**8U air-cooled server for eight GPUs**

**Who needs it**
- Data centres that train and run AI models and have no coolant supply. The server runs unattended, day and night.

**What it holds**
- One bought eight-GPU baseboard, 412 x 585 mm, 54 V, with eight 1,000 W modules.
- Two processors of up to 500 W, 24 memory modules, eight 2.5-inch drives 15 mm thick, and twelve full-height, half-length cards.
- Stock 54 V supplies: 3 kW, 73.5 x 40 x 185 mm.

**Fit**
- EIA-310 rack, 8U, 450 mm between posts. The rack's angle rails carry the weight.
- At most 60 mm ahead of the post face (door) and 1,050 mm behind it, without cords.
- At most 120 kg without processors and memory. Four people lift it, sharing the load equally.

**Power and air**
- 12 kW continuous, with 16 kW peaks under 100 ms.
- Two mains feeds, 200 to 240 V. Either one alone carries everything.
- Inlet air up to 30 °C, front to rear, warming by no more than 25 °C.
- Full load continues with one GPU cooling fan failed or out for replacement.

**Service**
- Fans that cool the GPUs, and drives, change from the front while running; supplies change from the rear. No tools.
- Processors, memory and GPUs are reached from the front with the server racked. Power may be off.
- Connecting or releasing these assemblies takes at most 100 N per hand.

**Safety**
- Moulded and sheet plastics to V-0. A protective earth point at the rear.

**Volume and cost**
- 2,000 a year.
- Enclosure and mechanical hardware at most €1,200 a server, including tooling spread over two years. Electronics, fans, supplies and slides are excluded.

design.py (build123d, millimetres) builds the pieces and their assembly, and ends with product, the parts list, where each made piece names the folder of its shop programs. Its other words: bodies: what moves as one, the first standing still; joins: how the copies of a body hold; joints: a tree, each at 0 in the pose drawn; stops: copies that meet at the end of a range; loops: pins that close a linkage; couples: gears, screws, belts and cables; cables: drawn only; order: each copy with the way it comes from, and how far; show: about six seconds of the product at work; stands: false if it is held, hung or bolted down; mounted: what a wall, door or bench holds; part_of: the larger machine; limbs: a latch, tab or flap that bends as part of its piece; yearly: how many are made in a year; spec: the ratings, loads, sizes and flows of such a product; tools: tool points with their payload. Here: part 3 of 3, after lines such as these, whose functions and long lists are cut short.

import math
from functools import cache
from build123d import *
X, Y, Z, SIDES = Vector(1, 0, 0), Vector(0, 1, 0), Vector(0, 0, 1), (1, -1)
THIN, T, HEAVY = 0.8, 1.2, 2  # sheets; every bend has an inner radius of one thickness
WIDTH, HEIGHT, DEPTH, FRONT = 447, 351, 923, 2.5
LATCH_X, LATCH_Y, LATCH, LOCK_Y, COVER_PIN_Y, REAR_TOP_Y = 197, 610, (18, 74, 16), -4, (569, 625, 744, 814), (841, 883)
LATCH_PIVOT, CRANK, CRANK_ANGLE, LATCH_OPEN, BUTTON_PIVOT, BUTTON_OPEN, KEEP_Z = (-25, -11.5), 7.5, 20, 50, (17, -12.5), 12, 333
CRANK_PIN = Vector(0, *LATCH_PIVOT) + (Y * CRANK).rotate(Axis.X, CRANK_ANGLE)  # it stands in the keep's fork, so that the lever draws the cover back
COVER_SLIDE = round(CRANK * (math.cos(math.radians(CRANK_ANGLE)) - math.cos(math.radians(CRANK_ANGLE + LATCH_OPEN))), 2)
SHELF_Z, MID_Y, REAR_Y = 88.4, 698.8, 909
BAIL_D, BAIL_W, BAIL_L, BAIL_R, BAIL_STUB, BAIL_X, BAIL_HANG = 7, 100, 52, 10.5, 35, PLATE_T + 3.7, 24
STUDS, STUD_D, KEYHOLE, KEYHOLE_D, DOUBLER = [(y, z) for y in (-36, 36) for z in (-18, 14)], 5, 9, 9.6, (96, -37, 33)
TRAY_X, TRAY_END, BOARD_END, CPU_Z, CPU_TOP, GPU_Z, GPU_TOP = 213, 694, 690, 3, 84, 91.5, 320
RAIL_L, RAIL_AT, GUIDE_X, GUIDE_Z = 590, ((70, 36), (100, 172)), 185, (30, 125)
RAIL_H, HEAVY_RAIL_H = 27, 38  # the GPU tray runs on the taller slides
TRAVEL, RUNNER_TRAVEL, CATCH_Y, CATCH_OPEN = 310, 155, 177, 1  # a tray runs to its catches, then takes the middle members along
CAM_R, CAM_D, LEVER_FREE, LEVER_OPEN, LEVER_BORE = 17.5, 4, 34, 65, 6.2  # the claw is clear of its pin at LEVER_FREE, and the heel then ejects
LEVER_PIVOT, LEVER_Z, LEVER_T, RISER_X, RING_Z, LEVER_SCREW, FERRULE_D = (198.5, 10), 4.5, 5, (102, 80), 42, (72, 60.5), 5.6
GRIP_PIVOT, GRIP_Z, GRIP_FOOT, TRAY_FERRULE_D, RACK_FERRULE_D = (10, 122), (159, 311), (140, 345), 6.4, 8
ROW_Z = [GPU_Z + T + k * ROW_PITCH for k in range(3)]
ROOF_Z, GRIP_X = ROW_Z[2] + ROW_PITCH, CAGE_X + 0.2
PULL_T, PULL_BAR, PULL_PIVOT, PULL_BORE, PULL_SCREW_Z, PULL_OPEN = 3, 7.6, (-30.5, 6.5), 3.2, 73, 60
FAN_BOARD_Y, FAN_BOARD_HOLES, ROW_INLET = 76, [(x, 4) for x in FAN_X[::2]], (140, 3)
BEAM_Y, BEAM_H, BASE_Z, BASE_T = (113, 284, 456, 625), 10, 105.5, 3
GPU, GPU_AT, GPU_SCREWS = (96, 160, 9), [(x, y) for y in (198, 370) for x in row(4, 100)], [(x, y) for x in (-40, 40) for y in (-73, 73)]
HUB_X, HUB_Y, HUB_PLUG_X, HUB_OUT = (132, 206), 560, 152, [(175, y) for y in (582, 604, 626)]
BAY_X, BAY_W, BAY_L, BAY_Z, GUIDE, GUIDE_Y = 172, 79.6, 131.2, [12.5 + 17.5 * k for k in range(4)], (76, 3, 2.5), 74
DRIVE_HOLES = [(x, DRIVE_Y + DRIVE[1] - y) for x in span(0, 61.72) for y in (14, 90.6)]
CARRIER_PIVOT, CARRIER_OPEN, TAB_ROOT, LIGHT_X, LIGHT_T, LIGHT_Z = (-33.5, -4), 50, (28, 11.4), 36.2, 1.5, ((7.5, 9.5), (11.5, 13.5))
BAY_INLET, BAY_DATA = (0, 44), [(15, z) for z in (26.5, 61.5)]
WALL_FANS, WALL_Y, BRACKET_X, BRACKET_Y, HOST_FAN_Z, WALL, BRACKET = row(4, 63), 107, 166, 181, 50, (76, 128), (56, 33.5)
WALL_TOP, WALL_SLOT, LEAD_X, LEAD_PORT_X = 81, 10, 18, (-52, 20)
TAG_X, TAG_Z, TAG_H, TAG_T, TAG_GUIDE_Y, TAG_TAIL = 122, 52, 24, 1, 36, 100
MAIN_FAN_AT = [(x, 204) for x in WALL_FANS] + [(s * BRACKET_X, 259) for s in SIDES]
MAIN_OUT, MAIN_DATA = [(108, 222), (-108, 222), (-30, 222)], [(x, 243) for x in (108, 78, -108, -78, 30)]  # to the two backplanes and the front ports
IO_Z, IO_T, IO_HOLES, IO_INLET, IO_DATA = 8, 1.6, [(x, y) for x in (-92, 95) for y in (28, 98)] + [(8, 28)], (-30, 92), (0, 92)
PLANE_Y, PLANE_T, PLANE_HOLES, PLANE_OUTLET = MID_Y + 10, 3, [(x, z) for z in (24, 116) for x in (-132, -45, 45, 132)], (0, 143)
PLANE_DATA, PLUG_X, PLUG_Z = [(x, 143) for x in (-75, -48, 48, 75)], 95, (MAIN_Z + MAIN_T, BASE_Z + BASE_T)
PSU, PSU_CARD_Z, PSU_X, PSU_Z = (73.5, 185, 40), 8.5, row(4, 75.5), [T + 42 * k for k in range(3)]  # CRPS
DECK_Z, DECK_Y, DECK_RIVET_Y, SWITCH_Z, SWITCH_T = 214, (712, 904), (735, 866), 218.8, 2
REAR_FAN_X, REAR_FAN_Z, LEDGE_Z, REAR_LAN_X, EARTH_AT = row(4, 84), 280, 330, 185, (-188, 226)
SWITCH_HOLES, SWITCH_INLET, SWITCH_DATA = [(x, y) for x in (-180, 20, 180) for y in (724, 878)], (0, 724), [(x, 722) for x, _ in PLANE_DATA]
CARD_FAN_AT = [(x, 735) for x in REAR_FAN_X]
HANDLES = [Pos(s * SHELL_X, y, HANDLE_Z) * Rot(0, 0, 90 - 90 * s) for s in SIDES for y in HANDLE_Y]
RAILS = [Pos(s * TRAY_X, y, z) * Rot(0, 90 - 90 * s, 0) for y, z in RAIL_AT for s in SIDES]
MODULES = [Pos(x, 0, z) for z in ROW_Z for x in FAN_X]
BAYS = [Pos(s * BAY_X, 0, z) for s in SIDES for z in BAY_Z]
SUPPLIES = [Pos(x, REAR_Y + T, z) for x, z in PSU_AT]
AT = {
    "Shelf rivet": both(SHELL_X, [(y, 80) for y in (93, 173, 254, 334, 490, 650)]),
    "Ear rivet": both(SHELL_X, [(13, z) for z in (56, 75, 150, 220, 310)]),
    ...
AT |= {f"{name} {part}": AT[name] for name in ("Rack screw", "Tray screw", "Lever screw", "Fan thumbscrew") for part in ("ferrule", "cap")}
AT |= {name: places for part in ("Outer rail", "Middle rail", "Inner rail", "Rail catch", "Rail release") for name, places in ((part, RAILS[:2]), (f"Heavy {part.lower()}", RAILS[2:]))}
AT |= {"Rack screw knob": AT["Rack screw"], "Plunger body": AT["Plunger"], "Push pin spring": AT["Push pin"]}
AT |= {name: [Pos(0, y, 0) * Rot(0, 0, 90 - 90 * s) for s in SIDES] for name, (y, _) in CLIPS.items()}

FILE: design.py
# ---- the product
def copies(names, first=0, count=None):
    """The copies of the pieces in a list with commas; count takes so many of each, from the first on."""
    return [f"{name}-{k + 1}" for name in names.split(", ") for k in range(len(AT.get(name, [0])))[first:][:count]]


def made(names, material, finish, **more):
    return {name: {"folder": name.lower().replace(" ", "_"), "material": material, "finish": finish, **more} for name in names.split(", ")}

def bought(names, sold_as, finish="zinc steel", **more):
    return {name: {"bought": sold_as, "finish": finish, "material": "plastic" if "plastic" in finish else "copper" if finish == "copper" else "steel", **more} for name in names.split(", ")}

def thread(d, start, end, male=True, pitch=None, spot=(0, 0)):
    return {"male": male, "d": d, "pitch": pitch or {3: 0.5, 3.5: 0.6, 4: 0.7, 5: 0.8}[d], "from": [*spot, start], "to": [*spot, end]}


def screws(names, kind, d, length, finish="zinc steel", bare=0):
    return bought(names, f"{kind} M{d} x {length}", finish, threads=[thread(d, -bare, -length)])


def standoffs(names, length):
    return bought(names, f"self-clinching standoff M3 x {length}", threads=[thread(3, length, 0, male=False)])


def thumbscrews(name, d, length, bare, cap="cap", finish="#1e90e0 plastic", **more):
    sold_as = f"press-in captive thumbscrew M{d} x {length}, sprung"
    return bought(f"{name} ferrule", sold_as) | bought(name, sold_as, "stainless steel", threads=[thread(d, -bare, -length)], **more) | bought(f"{name} {cap}", sold_as, finish)


def join(how, names, hosts, first=0, count=None):
    """Shares the copies out evenly among their hosts."""
    hosts = copies(hosts) if isinstance(hosts, str) else hosts
    return [[copy, hosts[k * len(hosts) // len(some)], how] for name in names.split(", ") for some in [copies(name, first, count)] for k, copy in enumerate(some)]


def rounded(vector):
    return [round(v, 3) + 0.0 for v in vector]


def joint(name, kind, on, point, axis, reach, **more):
    return {"name": name, "type": kind, "on": on, "moves": name, "at": rounded(point), "axis": rounded(axis), "range": reach, **more}


def captive_screw(name, on, place, pitch, turns, between):
    """It turns and slides in its ferrule, on the piece that it locks; its thread in the other piece leads it."""
    joints.append(joint(name, "turn-slide", on, place.position, -Y, {"slide": [0, round(pitch * turns, 1)], "turn": [0, 360 * turns]}))
    couples.append({"follows": f"{name}.slide", "drive": f"{name}.turn", "ratio": pitch / 360, "between": between})


def put(names, way, travel, first=0, count=None):
    return [{"put": [names] if names[0] == "@" else copies(names, first, count), "from": rounded(way), "travel": travel}]


def fit(names, travel=8, first=0, count=None, sense=1):
    """Fasteners go in along their own axes, one step for each way; sense -1 for what is clinched in from behind."""
    steps = []
    for name in names.split(", "):
        ways = {}
        for copy, place in zip(copies(name, first, count), AT[name][first:]):
            ways.setdefault(tuple(rounded(Plane(place).z_dir * sense)), []).append(copy)
        steps += [{"put": some, "from": list(way), "travel": travel} for way, some in ways.items()]
    return steps


def group(name, base, *steps):
    return [{"group": name, "steps": [{"put": [base]}, *(step for some in steps for step in some)]}]


def cable(body, d, colour, *points):
    """Each point is (x, y, z, way)."""
    return {"d": d, "finish": f"{colour} plastic", "through": [[body, rounded(point[:3]), rounded(point[3])] for point in points]}


def fan_lead(body, header, top, *points):
    """Return and plus, side by side from a fan to the first two pins of its header."""
    return [cable(body, 1.6, colour, *((x, y, z + 1.7 * k, way) for x, y, z, way in points), (header[0] + 2.54 * (k - 1.5), header[1], top + 6, -Z)) for k, colour in enumerate(("black", "red"))]


pieces = (
    made("Shell, Doubler, Shelf, Front top, Cover, Rear top, Stiffener, Seam strip, Latch keep, Midwall, Deck, Rear panel, Rear grille, Slot blank, Supply cage, Supply divider, Supply shelf, GPU tray, Cross beam, "
         "Fan cage, Fan roof, Fan shelf, Fan divider, CPU tray, Drive cage, Fan wall, Fan bracket, Rear guard, Short clip, Long clip, Side guide", "galvanised steel DX51D", "zinc steel")
    | made("Right ear, Left ear, Right grip, Left grip, Fan guard, Front panel, Port cover", "steel DC01", "black paint")
    | made("Fan handle, Carrier, Carrier lever", "PC-ABS V0", "black plastic") | made("Release tab", "PC-ABS V0", "#8fd14f plastic")
    | made("Right lever, Left lever", "zinc", "#5d666c paint") | made("Handle plate", "structural steel S355", "zinc steel") | made("Bail keeper", "mild steel S235", "zinc steel")
    | made("Bail stop", "bolt steel 23MnB4", "zinc steel", set=True)
    | made("Motherboard, IO board, Backplane, Fan board, Fan hub, Midplane, Switch board", "FR4", "#1c4f8f plastic")
    | made("Trim, Pull tab", "PC V0", "black plastic") | made("Light guide", "PC V0", "clear") | made("Gasket", "foam", "grey fabric") | made("Bail", "stainless steel 304", "chrome") | made("Bus bar", "copper", "tin")
    | made("Chip sink", "copper", "copper") | made("Comb sink", "aluminium 6063-T6", "aluminium") | made("GPU fins", "aluminium 1050-H14", "nickel")
    | bought("Shelf rivet, Top rivet, Seam rivet, Stiffener rivet, Latch rivet, Midwall rivet, Foot rivet, Deck rivet, Rear rivet, Runner rivet, Row rivet, Roof rivet, Cage rivet, GPU rail rivet, Bay rivet, Front rivet, "
             "Floor rivet, Clip rivet, CPU rail rivet", "countersunk semi-tubular rivet 3 x 4", set=True)
    | bought("Ear rivet", "countersunk semi-tubular rivet 3 x 5", set=True) | bought("Keeper rivet", "countersunk solid steel rivet 3 x 7", set=True)
    | bought("Handle rivet", "shoulder rivet 3 x 3.2", "blackened steel", set=True) | bought("Grip rivet", "shoulder rivet 6 x 2.3", set=True) | bought("Lever rivet", "shoulder rivet 6 x 5.4", set=True)
    | bought("Carrier pin", "headed grooved pin 3 x 16", "blackened steel") | bought("Handle stud", "self-clinching keyhole stud 5, head 9")
    | bought("Cover pin", "self-clinching pin 4 x 4") | bought("Lever stop", "self-clinching pin 4 x 6") | bought("Grip stop", "self-clinching pin 4 x 3.4")
    | bought("Cam screw", "cross-recessed low-head pilot screw M5 x 8.8, pin 4, thread lock", threads=[thread(5, 0, -2.3)])
    | bought("Grip screw", "cross-recessed low-head pilot screw M5 x 4, pin 4, thread lock", threads=[thread(5, 0, -2.3)])
    | screws("Keep screw, Rear top screw, Port cover screw, Side guide screw", "cross-recessed countersunk screw, small head,", 3, 4, bare=0.9)
    | bought("Push pin", sold := "nylon heat sink push pin 3 x 16, with spring of 12 N", "black plastic", flexible=True) | bought("Push pin spring", sold, "stainless steel")
    | screws("Switch board screw, Blank screw, Baseboard screw, Hub screw, Motherboard screw, IO board screw", "cross-recessed pan head screw", 3, 6)
    | screws("Fan board screw", "cross-recessed pan head screw", 3, 5) | screws("Midplane screw", "cross-recessed pan head screw", 3, 8) | screws("Bar bolt", "cross-recessed pan head screw", 4, 12)
    | screws("GPU fan screw", "cross-recessed fan through screw", 3, 83, bare=73) | screws("GPU screw", "cross-recessed sprung heat sink screw", 3.5, 18, bare=12)
    | screws("Drive screw", "cross-recessed countersunk drive screw", 3, 4.5, bare=1.3) | screws("Backplane screw", "thumb screw", 3, 4, "#1e90e0 plastic")
    | bought("Card fan screw, Host fan screw, Rear guard screw", "self-tapping fan screw 5 x 8, cross recess", "blackened steel", threads=[thread(5, 0, -8, pitch=-1.6)])
    | bought("Bar washer", "conical spring washer DIN 6796 M4") | bought("Bar nut", "lock nut M4", threads=[thread(4, 0, 3.2, male=False)])
    | bought("Guide pin", "guide pin 8 x 33, M5", "stainless steel", threads=[thread(5, 0, -8)]) | bought("Guide pin nut, Earth nut", "lock nut M5", threads=[thread(5, 0, 4.7, male=False)])
    | bought("Earth stud", "self-clinching earth stud M5 x 12", threads=[thread(5, 2, 12)]) | bought("Earth washer", "toothed washer DIN 6798 M5")
    | standoffs("Fan board standoff, Baseboard standoff", 4) | standoffs("IO standoff", 5) | standoffs("Motherboard standoff, Switch standoff", 6) | standoffs("Midplane standoff", 7) | standoffs("Hub standoff", 14)
    | thumbscrews("Fan thumbscrew", 3, 5.2, PULL_T) | thumbscrews("Tray screw", 4, 4, HEAVY) | thumbscrews("Lever screw", 3, 7.6, 5) | thumbscrews("Rack screw", 5, 10, HEAVY, "knob", "stainless steel", hosted=True)
    | bought("Plunger body", sold := "press-in spring plunger 4") | bought("Plunger", sold, "black plastic")
    | bought("Latch tub, Latch lock", sold := "flush lever latch 18 x 74 with sprung push button and quarter-turn lock") | bought("Latch lever", sold, "#a9adb3 plastic") | bought("Latch button", sold, "#5b86dd plastic")
    | bought("Outer rail, Middle rail, Inner rail", sold := f"three-member server ball slide {RAIL_H} x {RAIL_L}, opens {TRAVEL + RUNNER_TRAVEL}, 60 kg, with sprung stop catch and release")
    | bought("Rail catch", sold, "stainless steel", flexible=True) | bought("Rail release", sold, "#1e90e0 plastic")
    | bought("Heavy outer rail, Heavy middle rail, Heavy inner rail", sold := f"three-member server ball slide {HEAVY_RAIL_H} x {RAIL_L}, opens {TRAVEL + RUNNER_TRAVEL}, 80 kg, with sprung stop catch and release")
    | bought("Heavy rail catch", sold, "stainless steel", flexible=True) | bought("Heavy rail release", sold, "#1e90e0 plastic")
    | bought("GPU fan", "fan 80 x 80 counter-rotating 54 V 95 W 180 CFM 1100 Pa, with blind-mate plug", "black plastic", grams=450)
    | bought("Card fan", "fan 80 x 56 54 V 50 W 130 CFM 1100 Pa", "black plastic", grams=340)
    | bought("Long fan", "fan 60 x 76 12 V 45 W 80 CFM 1500 Pa", "black plastic", grams=260) | bought("Short fan", "fan 60 x 56 12 V 30 W 65 CFM 1100 Pa", "black plastic", grams=190)
    | bought("Supply", sold := "CRPS power supply 54 V 3000 W, C20 inlet, with fuse, fan and latch", grams=1100)
    | bought("Supply latch", sold, "stainless steel", flexible=True) | bought("Supply handle", sold, "black plastic")
    | bought("Baseboard", "eight-GPU baseboard 54 V with link switches", "#1f5a35 plastic", grams=5500, threads=[thread(3.5, 0, BASE_T, False, spot=(x + u, y + v)) for x, y in GPU_AT for u, v in GPU_SCREWS])
    | bought("GPU module", "GPU module 1000 W", "aluminium", grams=700) | bought("Vapour chamber", "vapour chamber 96 x 160 with eighteen flattened heat pipes 8 x 218", "copper", grams=900)
    | bought("Signal plug", "right-angle backplane connector, plug, float 0.5", "black plastic") | bought("Signal receptacle", "backplane connector, receptacle", "black plastic")
    | bought("Hub plug", "right-angle power and signal connector 40 A, plug, float 0.5", "black plastic") | bought("Hub receptacle", "power and signal connector 40 A, receptacle", "black plastic")
    | bought("Bar clip", "bus bar clip connector 250 A, float 2", "black plastic") | bought("Supply socket", "CRPS card-edge connector 70 A", "black plastic")
    | bought("Fan socket", "blind-mate fan connector 6 A", "black plastic") | bought("Drive socket", "SFF-8639 drive connector", "black plastic")
    | bought("Card slot", "PCIe x16 connector", "black plastic") | bought("Memory slot", "DDR5 memory connector, 288 pins", "#2b48b0 plastic")
    | bought("CPU socket", sold := "LGA 7529 socket with bolster plate and cap", "stainless steel", grams=260) | bought("Socket cap", sold, "#2a2a2a plastic")
    | bought("Bus converter", "bus converter module 54 V to 12 V 80 A, loss 30 W", "black plastic", grams=60)
    | bought("Switch chip", "PCIe switch chip 30 W", "black plastic") | bought("Network chip", "10 Gb/s network chip 11 W", "black plastic")
    | bought("Network jack, Rear jack", "shielded RJ45 jack", "nickel", grams=6) | bought("USB socket", "stacked USB-A socket", "nickel", grams=5) | bought("VGA socket", "VGA socket DE-15", "#3c64d0 plastic")
    | bought("Button", "right-angle tact switch", "grey plastic") | bought("Status lamp", "stacked LED lamp, green", "green plastic")
    | bought("Drive", "2.5 in NVMe drive 15 mm", "aluminium", grams=150, threads=[thread(3, 0, 4, False, spot=spot) for spot in DRIVE_HOLES]))

ON_TRAYS, ON_RAILS, ON_HEAVY_RAILS = "Signal plug, Bar clip", "Inner rail, Rail catch, Rail release", "Heavy inner rail, Heavy rail catch, Heavy rail release"
bodies = {
    "chassis": [],
    "GPU tray": copies("GPU tray, Cross beam, Fan cage, Fan roof, Fan shelf, Fan divider, Row rivet, Roof rivet, Grip rivet, Grip stop, Cage rivet, GPU rail rivet, Fan board standoff, Fan board, Fan board screw, "
                       "Fan socket, Hub standoff, Fan hub, Hub screw, Hub plug, Baseboard standoff, Baseboard, Baseboard screw, GPU module, Vapour chamber, GPU fins, GPU screw, Heavy inner rail") + copies(ON_TRAYS, 2),
    "CPU tray": copies("CPU tray, Trim, Front panel, Port cover, Drive cage, Fan wall, Fan bracket, Bay rivet, Front rivet, Floor rivet, Port cover screw, CPU rail rivet, Long fan, Short fan, Host fan screw, "
                       "Rear guard, Rear guard screw, Short clip, Long clip, Clip rivet, Side guide, Side guide screw, Push pin, Push pin spring, "
                       "Lever rivet, Lever stop, Motherboard standoff, Motherboard, Motherboard screw, Memory slot, CPU socket, Socket cap, IO standoff, IO board, IO board screw, Network jack, USB socket, "
                       "VGA socket, Button, Status lamp, Network chip, Chip sink, Backplane, Backplane screw, Drive socket, Inner rail") + copies(f"{ON_TRAYS}, Bus converter, Comb sink", 0, 2),
    "pull tab": ["Pull tab-1"], "cover": copies("Cover, Latch rivet, Cover pin, Latch tub"), "latch": ["Latch lever-1"], "latch button": ["Latch button-1"], "latch lock": ["Latch lock-1"]}

# Both levers of a tray are undone and swung to LEVER_FREE, which frees it; the rest of their swing pushes it out, so they reach their stops only with the tray off its seat.
# A tray comes right out once the catches of both its rails are pressed.
UNDO_GPU, UNDO_CPU = {f"tray screw {k}.turn": 1440 for k in (1, 2, 3, 4)}, {f"lever screw {k}.turn": 2160 for k in (1, 2)}
LATCH_AT, UNLATCH = Vector(LATCH_X, LATCH_Y, HEIGHT), {"latch lock": 90, "latch button": BUTTON_OPEN}
joints = [
    joint("cover", "slide", "chassis", LATCH_AT, Y, [0, COVER_SLIDE], after=UNLATCH, lifts_off=True),
    joint("latch", "hinge", "cover", LATCH_AT + (0, *LATCH_PIVOT), X, [0, LATCH_OPEN], after=UNLATCH, holds_by=["Latch lever-1", "Latch button-1"]),
    joint("latch button", "hinge", "cover", LATCH_AT + (0, *BUTTON_PIVOT), -X, [0, BUTTON_OPEN]), joint("latch lock", "hinge", "latch", LATCH_AT + Y * LOCK_Y, Z, [0, 90]),
    joint("pull tab", "slide", "CPU tray", (TAG_X, 0, TAG_Z), -Y, [0, TAG_TAIL - TAG_GUIDE_Y])]
loops = [{"between": ["chassis", "latch"], "type": "slot", "at": rounded(LATCH_AT + CRANK_PIN), "axis": [1, 0, 0], "along": [0, 0, 1]}]
stops, couples, limbs, modules, carriers, handles = [], [], [], [], [], []
for k, (tray, lever, undo) in enumerate((("CPU", "lever", UNDO_CPU), ("GPU", "grip", UNDO_GPU))):
    free, rails = undo | {f"{lever} {n}": LEVER_FREE for n in (1, 2)}, (2 * k + 1, 2 * k + 2)
    joints += [joint(f"runner {n}", "slide", "chassis", RAILS[n - 1].position, -Y, [0, RUNNER_TRAVEL], after=free | {f"{tray} tray": RUNNER_TRAVEL}) for n in rails]
    joints.append(joint(f"{tray} tray", "slide", f"runner {rails[0]}", (0, *RAIL_AT[k]), -Y, [0, TRAY_END + 10], comes_out=True, after=free | {f"rail catch {n}": CATCH_OPEN for n in rails}))
    for n in rails:
        bodies |= {f"runner {n}": [copies("Middle rail, Heavy middle rail")[n - 1]], f"rail catch {n}": [copies(names)[n - 1] for names in ("Rail catch, Heavy rail catch", "Rail release, Heavy rail release")]}
        joints.append(joint(f"rail catch {n}", "hinge", f"{tray} tray", RAILS[n - 1].position + Y * CATCH_Y, Plane(RAILS[n - 1]).x_dir, [0, CATCH_OPEN]))
for k, (s, hand) in enumerate(zip(SIDES, ("Right", "Left"))):
    n = k + 1
    bodies |= {f"grip {n}": [f"{hand} grip-1", *copies("Tray screw ferrule", 2 * k, 2)], f"lever {n}": [f"{hand} lever-1", f"Lever screw ferrule-{n}"], f"lever screw {n}": copies("Lever screw, Lever screw cap", k, 1)}
    joints += [joint(f"grip {n}", "hinge", "GPU tray", (s * GRIP_X, *GRIP_PIVOT), X, [0, LEVER_OPEN], after=UNDO_GPU | {"GPU tray": 60}, holds_by=[f"Tray screw-{2 * k + 1}", f"{hand} ear-1"]),
               joint(f"lever {n}", "hinge", "CPU tray", (s * LEVER_PIVOT[0], LEVER_PIVOT[1], LEVER_Z), s * Z, [0, LEVER_OPEN], after=UNDO_CPU | {"CPU tray": 60}, holds_by=[f"Lever screw-{n}", "Front panel-1"])]
    captive_screw(f"lever screw {n}", f"lever {n}", AT["Lever screw"][k], 0.5, 6, ["Front panel-1", f"Lever screw-{n}"])
    stops += [{"joint": f"{kind} {n}", "at": LEVER_OPEN, "between": [f"{hand} {kind}-1", f"{kind.title()} stop-{n}"]} for kind in ("grip", "lever")]
for k, place in enumerate(AT["Tray screw"]):
    bodies[f"tray screw {k + 1}"] = copies("Tray screw, Tray screw cap", k, 1)
    captive_screw(f"tray screw {k + 1}", f"grip {k // 2 + 1}", place, 0.7, 4, [("Right ear-1", "Left ear-1")[k // 2], f"Tray screw-{k + 1}"])
for k, place in enumerate(BAYS):
    drive, lever, release = f"drive {k + 1}", f"drive lever {k + 1}", f"release {k + 1}"
    bodies |= {drive: copies("Carrier, Carrier pin, Release tab, Light guide, Drive", k, 1) + copies("Drive screw", 4 * k, 4), lever: [f"Carrier lever-{k + 1}"]}
    joints += [joint(drive, "slide", "CPU tray", place.position, -Y, [0, 130], comes_out=True, after={release: 6, lever: CARRIER_OPEN}),
               joint(lever, "hinge", drive, place.position + CARRIER_PIVOT, -Z, [0, CARRIER_OPEN], after={release: 6})]
    stops.append({"joint": lever, "at": CARRIER_OPEN, "between": [f"Carrier lever-{k + 1}", f"Carrier-{k + 1}"]})
    limbs.append({"name": release, "of": f"Release tab-{k + 1}", "box": [[20, -11, 0], [34, TAB_ROOT[1], 17]], "at": rounded(place.position + (*TAB_ROOT, 8)), "axis": [0, 0, 1], "range": [0, 6]})
    carriers += group(drive, f"Carrier-{k + 1}", put("Release tab", Z, 20, k, 1), put("Light guide", Y, 135, k, 1), put("Drive", Z, 20, k, 1), fit("Drive screw", 8, 4 * k, 4)) + put(f"@{drive}", -Y, 140)
    carriers += [put("Carrier lever", -Y, 20, k, 1)[0] | {"turn": {"at": rounded(place.position + CARRIER_PIVOT), "axis": [0, 0, -1], "angle": 45}}] + put("Carrier pin", Z, 18, k, 1)
for k, place in enumerate(SUPPLIES):
    unit, catch = f"supply {k + 1}", f"supply latch {k + 1}"
    bodies |= {unit: copies("Supply, Supply handle", k, 1), catch: [f"Supply latch-{k + 1}"]}
    joints += [joint(unit, "slide", "chassis", place.position, Y, [0, 215], comes_out=True, after={catch: 2.4}), joint(catch, "hinge", unit, place.position + (PSU[0] / 2 - 0.4, -50, PSU[2] / 2), Z, [0, 2.4])]
for k, place in enumerate(HANDLES):
    handle, bail, plunger, out = f"handle {k + 1}", f"bail {k + 1}", f"plunger {k + 1}", Plane(place).x_dir
    bodies |= {handle: copies("Handle plate, Bail keeper, Plunger body", k, 1) + copies("Keeper rivet, Handle stud", 4 * k, 4) + copies("Bail stop", 2 * k, 2),
               bail: [f"Bail-{k + 1}"], plunger: [f"Plunger-{k + 1}"]}
    joints += [joint(handle, "slide", "chassis", place.position, -Z, [0, KEYHOLE + (KEYHOLE_D - STUD_D) / 2], after={plunger: 4}, holds_by=[f"Plunger-{k + 1}", "Shell-1"], lifts_off=True),
               joint(plunger, "slide", handle, AT["Plunger"][k].position, out, [0, 4]), joint(bail, "hinge", handle, AT["Bail"][k].position, out.cross(Z), [-BAIL_HANG, 90 - BAIL_HANG], holds_by="hand")]
    stops.append({"joint": bail, "at": 90 - BAIL_HANG, "between": [f"Bail-{k + 1}", f"Bail stop-{2 * k + 1}"]})
    handles += group(handle, f"Handle plate-{k + 1}", fit("Handle stud", 8, 4 * k, 4), fit("Bail stop", 8, 2 * k, 2, -1), put("Plunger body", out, 10, k, 1),
                     put("Bail", out, 22, k, 1), put("Bail keeper", out, 25, k, 1), fit("Keeper rivet", 8, 4 * k, 4))
    handles += [{"put": [f"@{handle}"], "path": [[0, 0, -KEYHOLE], rounded(out * 12)]}] + put("Plunger", out, 18, k, 1)
for k, place in enumerate(MODULES):
    fan, handle, screw, locked = f"fan {k + 1}", f"fan handle {k + 1}", f"fan screw {k + 1}", copies("Fan guard, Fan thumbscrew", k, 1)
    bodies |= {fan: copies("Fan guard, GPU fan", k, 1) + copies("GPU fan screw, Handle rivet", 2 * k, 2), handle: copies("Fan handle, Fan thumbscrew ferrule", k, 1), screw: copies("Fan thumbscrew, Fan thumbscrew cap", k, 1)}
    joints += [joint(fan, "slide", "GPU tray", place.position, -Y, [0, 115], comes_out=True, after={f"{screw}.turn": 1800, handle: PULL_OPEN}),
               joint(handle, "hinge", fan, place.position + (0, *PULL_PIVOT), X, [0, PULL_OPEN], after={f"{screw}.turn": 1800}, holds_by=locked)]
    captive_screw(screw, handle, AT["Fan thumbscrew"][k], 0.5, 5, locked)
    modules += group(fan, f"Fan guard-{k + 1}", put("Fan handle", -Y, 25, k, 1), fit("Handle rivet", 8, 2 * k, 2), put("Fan thumbscrew ferrule, Fan thumbscrew, Fan thumbscrew cap", -Y, 10, k, 1),
                     put("GPU fan", Y, 10, k, 1), fit("GPU fan screw", 90, 2 * k, 2))
modules.append({"put": [f"@{step['group']}" for step in modules], "from": rounded(-Y), "travel": 115})  # they slide in with their handles folded down

joins = (
    join("press", "Rack screw ferrule", "Right ear, Left ear") + join("press", "Tray screw ferrule", "Right grip, Left grip") + join("press", "Lever screw ferrule", "Right lever, Left lever")
    + join("press", "Fan thumbscrew ferrule", "Fan handle") + join("press", "Carrier pin, Release tab", "Carrier") + join("press", "Plunger body, Handle stud", "Handle plate")
    + join("press", "Cover pin", "Cover") + join("snap", "Push pin", "IO board") + join("press", "Earth stud", "Rear panel")
    + join("press", "Midplane standoff", "Midwall") + join("press", "Switch standoff", "Deck") + join("press", "Hub standoff", "GPU tray") + join("press", "Grip stop", "Fan cage")
    + [[copy, f"Cross beam-{k // 5 + 1}", "press"] for k, copy in enumerate(copies("Baseboard standoff"))] + join("press", "Fan board standoff", "Fan cage, Fan shelf")
    + join("press", "Motherboard standoff, IO standoff, Lever stop", "CPU tray")
    + join("stake", "Lever rivet", "CPU tray") + join("stake", "Grip rivet", "Fan cage") + join("stake", "Handle rivet", "Fan guard") + join("stake", "Bail stop", "Handle plate")
    + join("weld", "Doubler", "Shell") + join("weld", "Seam strip", "Front top", 0, 1) + join("weld", "Cross beam", "GPU tray") + join("weld", "Rear grille, Supply cage", "Rear panel") + join("weld", "Supply divider, Supply shelf", "Supply cage")
    + join("glue", "Gasket", "Front top, Shelf, Shelf") + join("glue", "Trim", "CPU tray, Front panel") + join("glue", "Light guide", "Carrier") + join("glue", "Comb sink", "Bus converter, Switch chip")
    + join("solder", "Signal receptacle, Hub receptacle, Supply socket, Bus bar", "Midplane") + join("solder", "Signal plug, Bar clip", "Motherboard, Baseboard")
    + join("solder", "Bus converter", "Motherboard, Motherboard, Switch board") + join("solder", "Card slot, Switch chip, Rear jack", "Switch board") + join("solder", "CPU socket, Memory slot", "Motherboard")
    + join("solder", "Network jack, USB socket, VGA socket, Button, Status lamp, Network chip", "IO board") + join("solder", "Drive socket", "Backplane") + join("solder", "Fan socket", "Fan board")
    + join("solder", "Hub plug", "Fan hub") + join("solder", "GPU fins", "Vapour chamber") + join("rests", "Socket cap", "CPU socket"))

order = (

    [{"put": ["Shell-1"]}] + put("Doubler", -X, 10, 0, 2) + put("Doubler", X, 10, 2)
    + group("midplane", "Midplane-1", put("Signal receptacle, Hub receptacle, Bus bar", -Y, 10), put("Supply socket", Y, 10), fit("Bar washer, Bar bolt, Bar nut", 14))
    + group("midwall", "Midwall-1", fit("Midplane standoff", sense=-1), fit("Guide pin, Guide pin nut", 10), put("Card fan", -Y, 10), fit("Card fan screw", 10), put("@midplane", Y, 40), fit("Midplane screw", 10, 0, 4))
    + put("@midwall", Z, 360) + fit("Midwall rivet")
    + group("card bay", "Deck-1", fit("Switch standoff", sense=-1), put("Switch board", Z, 10), put("Card slot, Switch chip, Rear jack", Z, 10), put("Bus converter", Z, 10, 2), put("Comb sink", Z, 10, 2), fit("Switch board screw"))
    + put("@card bay", Z, 160) + fit("Deck rivet")
    + group("crate", "Supply divider-1", put("Supply shelf", -Y, 190), put("Supply divider", Y, 190, 1), put("Supply cage", Z, 130), put("Rear panel", Y, 10), put("Rear grille", Y, 10),
            fit("Earth stud", 14, sense=-1), fit("Earth washer, Earth nut", 14))
    + put("@crate", Y, 210) + fit("Rear rivet, Foot rivet") + fit("Midplane screw", 10, 4) + put("Slot blank", Z, 125) + fit("Blank screw")
    + put("Outer rail, Heavy outer rail", -Y, 700) + fit("Runner rivet") + put("Middle rail, Heavy middle rail", -Y, 700)
    + group("shelf", "Shelf-1", put("Gasket", -Z, 20, 1, 1), put("Gasket", Z, 10, 2)) + put("@shelf", -Y, 700) + fit("Shelf rivet")
    + put("Right ear, Left ear", -Y, 30) + fit("Ear rivet") + put("Rack screw ferrule, Rack screw, Rack screw knob", -Y, 12)
    + group("front top", "Front top-1", put("Gasket, Seam strip", -Z, 20, 0, 1)) + put("@front top", Z, 20) + fit("Top rivet")
    + group("rear top", "Rear top-1", put("Seam strip", -Z, 20, 1), put("Stiffener", -Z, 25), fit("Seam rivet, Stiffener rivet")) + put("@rear top", Z, 25) + fit("Rear top screw")
    + group("cover", "Cover-1", put("Latch tub, Latch lever, Latch button, Latch lock", -Z, 20), fit("Latch rivet"), fit("Cover pin", sense=-1))
    + [{"put": ["@cover"], "path": [[0, COVER_SLIDE - 0.2, 0], [0, 0, 25]]}, {"put": ["Latch keep-1"], "path": [[0, 0, -16], [-10, 0, 0], [0, -660, 0]]}] + fit("Keep screw")
    + group("front ports", "IO board-1", put("Network jack, USB socket, VGA socket, Button, Status lamp, Network chip", Z, 10), put("Chip sink", Z, 10), put("Push pin, Push pin spring", Z, 25))
    + group("host fans", "Fan wall-1", put("Long fan", Y, 80), fit("Host fan screw", 10, 0, 8))
    + [step for k in (0, 1) for step in group(f"side fan {k + 1}", f"Fan bracket-{k + 1}", put("Short fan", Y, 60, k, 1), fit("Host fan screw", 10, 8 + 2 * k, 2),
                                                  put("Rear guard", Y, 10, k, 1), fit("Rear guard screw", 10, 2 * k, 2))
       + group(f"backplane {k + 1}", f"Backplane-{k + 1}", put("Drive socket", -Y, 10, 4 * k, 4))]
    + [step for k, hand in enumerate(("Right", "Left")) for step in group(f"lever {k + 1}", f"{hand} lever-1", put("Lever screw ferrule", -Y, 10, k, 1))
       + group(f"grip {k + 1}", f"{hand} grip-1", put("Tray screw ferrule", -Y, 10, 2 * k, 2))]
    + group("host", "CPU tray-1", fit("Motherboard standoff, IO standoff, Lever stop", sense=-1), put(ON_RAILS, X, 10, 0, 1), put(ON_RAILS, -X, 10, 1, 1), fit("CPU rail rivet"),
            put("@lever 1", -Y, 40), put("@lever 2", -Y, 40), fit("Lever rivet", 10), put("@backplane 1", Z, 90), put("@backplane 2", Z, 90), [{"put": copies("Drive cage"), "path": [[0, -12, 0], [0, 0, 90]]}], fit("Bay rivet, Backplane screw"),
            put("Front panel", Z, 90), fit("Front rivet"), put("Port cover", -Y, 3), fit("Port cover screw"), put("Pull tab", Y, 55), [{"put": ["@front ports"], "path": [[0, 36, 0], [0, 0, 90]]}], fit("IO board screw"),
            put("Lever screw, Lever screw cap", -Y, 18), put("Trim", -Y, 10), put("@host fans", Z, 90), put("@side fan 1", Z, 90), put("@side fan 2", Z, 90), fit("Floor rivet"),
            put("Motherboard", Z, 90), put("Memory slot, CPU socket", Z, 10), put("Socket cap", Z, 25), put("Signal plug, Bar clip, Bus converter", Z, 10, 0, 2), put("Comb sink", Z, 10, 0, 2), fit("Motherboard screw"),
            put("Short clip, Long clip", Z, 20), fit("Clip rivet"), put("Side guide", Z, 40), fit("Side guide screw"), carriers)
    + put("@host", -Y, 720) + fit("Cam screw", 12)
    + [step for k in range(3) for step in group(f"fan board {k + 1}", f"Fan board-{k + 1}", put("Fan socket", Z, 10, 5 * k, 5))]
    + group("fan wall", "Fan cage-1", fit("Grip stop", sense=-1), put("Fan divider", Z, 260), put("Fan shelf", -Y, 130), fit("Fan board standoff", sense=-1), put("Fan roof", Z, 20), fit("Row rivet, Roof rivet"),
            put("@grip 1", X, 10), put("@grip 2", -X, 10), fit("Grip rivet"), modules, *(put(f"@fan board {k}", Y, 40) for k in (1, 2, 3)), fit("Fan board screw"))
    + [step for k in range(4) for step in group(f"beam {k + 1}", f"Cross beam-{k + 1}", fit("Baseboard standoff", 12, 5 * k, 5, -1))]
    + group("GPUs", "GPU tray-1", fit("Hub standoff", 16, sense=-1), *(put(f"@beam {k}", Z, 230) for k in (1, 2, 3, 4)), put(ON_HEAVY_RAILS, X, 10, 0, 1), put(ON_HEAVY_RAILS, -X, 10, 1, 1),
            fit("GPU rail rivet"), put("@fan wall", -Y, 10), fit("Cage rivet"), put("Baseboard, Fan hub", Z, 230), put("Hub plug", Z, 10), put("Signal plug, Bar clip", Z, 10, 2), fit("Baseboard screw, Hub screw"),
            put("GPU module", Z, 220), put("Vapour chamber", Z, 230), put("GPU fins", Z, 230), fit("GPU screw", 20))
    + put("@GPUs", -Y, 720) + fit("Grip screw") + put("Tray screw, Tray screw cap", -Y, 30)
    + put("Supply, Supply latch, Supply handle", Y, 215) + handles)

# The leads, from plug to plug: the fan hub to the three fan boards, the midplane to the switch board, the motherboard to the backplanes and the front ports, and each fixed fan to its header.
MAIN_TOP, SWITCH_TOP, IO_TOP, BESIDE, UNDER = PLUG_Z[0], SWITCH_Z + SWITCH_T, IO_Z + IO_T, 205.5, 16.5
cables = (
    [cable("GPU tray", 5, "black", (x, y, PLUG_Z[1] + 13, Z), (204, 540, 150 + 8 * k, -Y), (204, 129, 150 + 8 * k, -Y), (178 - 7 * k, 104, z + 62, Z if k else -X), (ROW_INLET[0], FAN_BOARD_Y + ROW_INLET[1], z + 17.4, -Z))
     for k, ((x, y), z) in enumerate(zip(HUB_OUT, ROW_Z))]
    + [cable("chassis", 5, "black", (x, PLANE_Y + long, z, Y), (x, 714 + long, z + 25, Z), (x, 706, 205, Z), (x, 707, 232, Z), (x, 716, 246, Y), (x, y, SWITCH_TOP + long, -Z))
       for (x, z), (_, y), long in zip([PLANE_OUTLET, *PLANE_DATA], [SWITCH_INLET, *SWITCH_DATA], (13, 8, 8, 8, 8))]
    + [core for x, y in CARD_FAN_AT for core in fan_lead("chassis", (x, y), SWITCH_TOP, (x + 26, MID_Y, REAR_FAN_Z - 0.8, Y))]
    + [cable("CPU tray", 4, "black", (x, y, MAIN_TOP + high, Z), (s * 140, 250, 50 + 8 * k, s * X), (s * 188, 250, 50 + 8 * k, s * X), (s * BESIDE, 232, 50 + 8 * k, -Y), (s * BESIDE, 178, 50 + 8 * k, -Y),
             (s * BAY_X + u, BAY_L + 1.6 + high, z, -Y))
       for i, s in enumerate(SIDES) for k, ((x, y), (u, z), high) in enumerate(zip([MAIN_OUT[i], *MAIN_DATA[2 * i:][:2]], [BAY_INLET, *BAY_DATA], (10, 8, 8)))]
    + [cable("CPU tray", 4, "black", (x, y, MAIN_TOP + high, Z), ((x + port) / 2, y - 12, 42, -Y), (port, 182, UNDER, -Y), (port, 102, UNDER, -Y), (port, 78, 26, Z), (u, 82, 36, Y), (u, v, IO_TOP + high, -Z))
       for (x, y), (u, v), port, high in zip((MAIN_OUT[2], MAIN_DATA[4]), (IO_INLET, IO_DATA), LEAD_PORT_X, (10, 8))]
    + [core for x, y in MAIN_FAN_AT[:4] for core in fan_lead("CPU tray", (x, y), MAIN_TOP, *((x + LEAD_X, WALL_Y + along, HOST_FAN_Z + 27, Y) for along in (WALL[0] / 3, WALL[0])))]
    + [core for s, header in zip(SIDES, MAIN_FAN_AT[4:]) for core in fan_lead("CPU tray", header, MAIN_TOP, (s * (BRACKET_X - 24), BRACKET_Y + BRACKET[0] / 2, HOST_FAN_Z + 17, -s * X),
                                                                              (s * 122, 226, 62, Y), (s * 145, 256, 38, s * X))])

OPEN, EJECT = {"lever 1": LEVER_OPEN, "lever 2": LEVER_OPEN}, 10.5
product = {
    "name": "8U eight-GPU rack server", "yearly": 2000, "pieces": pieces, "bodies": bodies, "joins": joins, "joints": joints, "loops": loops, "couples": couples, "stops": stops, "limbs": limbs, "cables": cables, "order": order,
    "part_of": "19-inch rack", "stands": False, "mounted": ["Shell-1", "Right ear-1", "Left ear-1"],
    "show": [{"light": True, "move": {"fan screw 13.turn": 1800}, "seconds": 0.5}, {"move": {"fan handle 13": PULL_OPEN}, "seconds": 0.5}, {"move": {"fan 13": 110}, "seconds": 0.8}, {"move": {"fan 13": 0}, "seconds": 0.7},
             {"move": {"fan handle 13": 0}, "seconds": 0.4}, {"move": {"fan screw 13.turn": 0} | UNDO_CPU, "seconds": 0.5}, {"move": dict.fromkeys(OPEN, LEVER_FREE), "seconds": 0.4},
             {"move": OPEN | {"CPU tray": EJECT}, "seconds": 0.5}, {"move": {"CPU tray": TRAVEL}, "seconds": 1.2}, {"move": {"runner 1": RUNNER_TRAVEL, "runner 2": RUNNER_TRAVEL}, "seconds": 0.7}],
    "spec": {"mates": [["Right ear-1", "rack 19 8U"], ["Carrier-1", "drive 2.5 bay"], ["Supply cage-1", "CRPS bay"], ["Slot blank-1", "PCIe bracket"], ["Network jack-1", "RJ45 jack"], ["Supply-1", "C20"], ["GPU fan-1", "fan 80"]],
             "swap": {"pull": [0, -1, 0], "grip": "Fan handle-13", "release": "fan handle 13", "tools": False, "undo": ["Fan thumbscrew-13"]},
             "air": {"in": [0, -1, 0], "watts": 12000, "rise": 20, "inlet": 30}, "amps": {"Bus bar-1": 222, "Bus bar-2": 222}, "volts": 230, "watts": 12000,
             "loads": [{"on": f"Bail-{k}", "newtons": 300, "way": [0, 0, 1]} for k in (1, 2, 3, 4)]}}
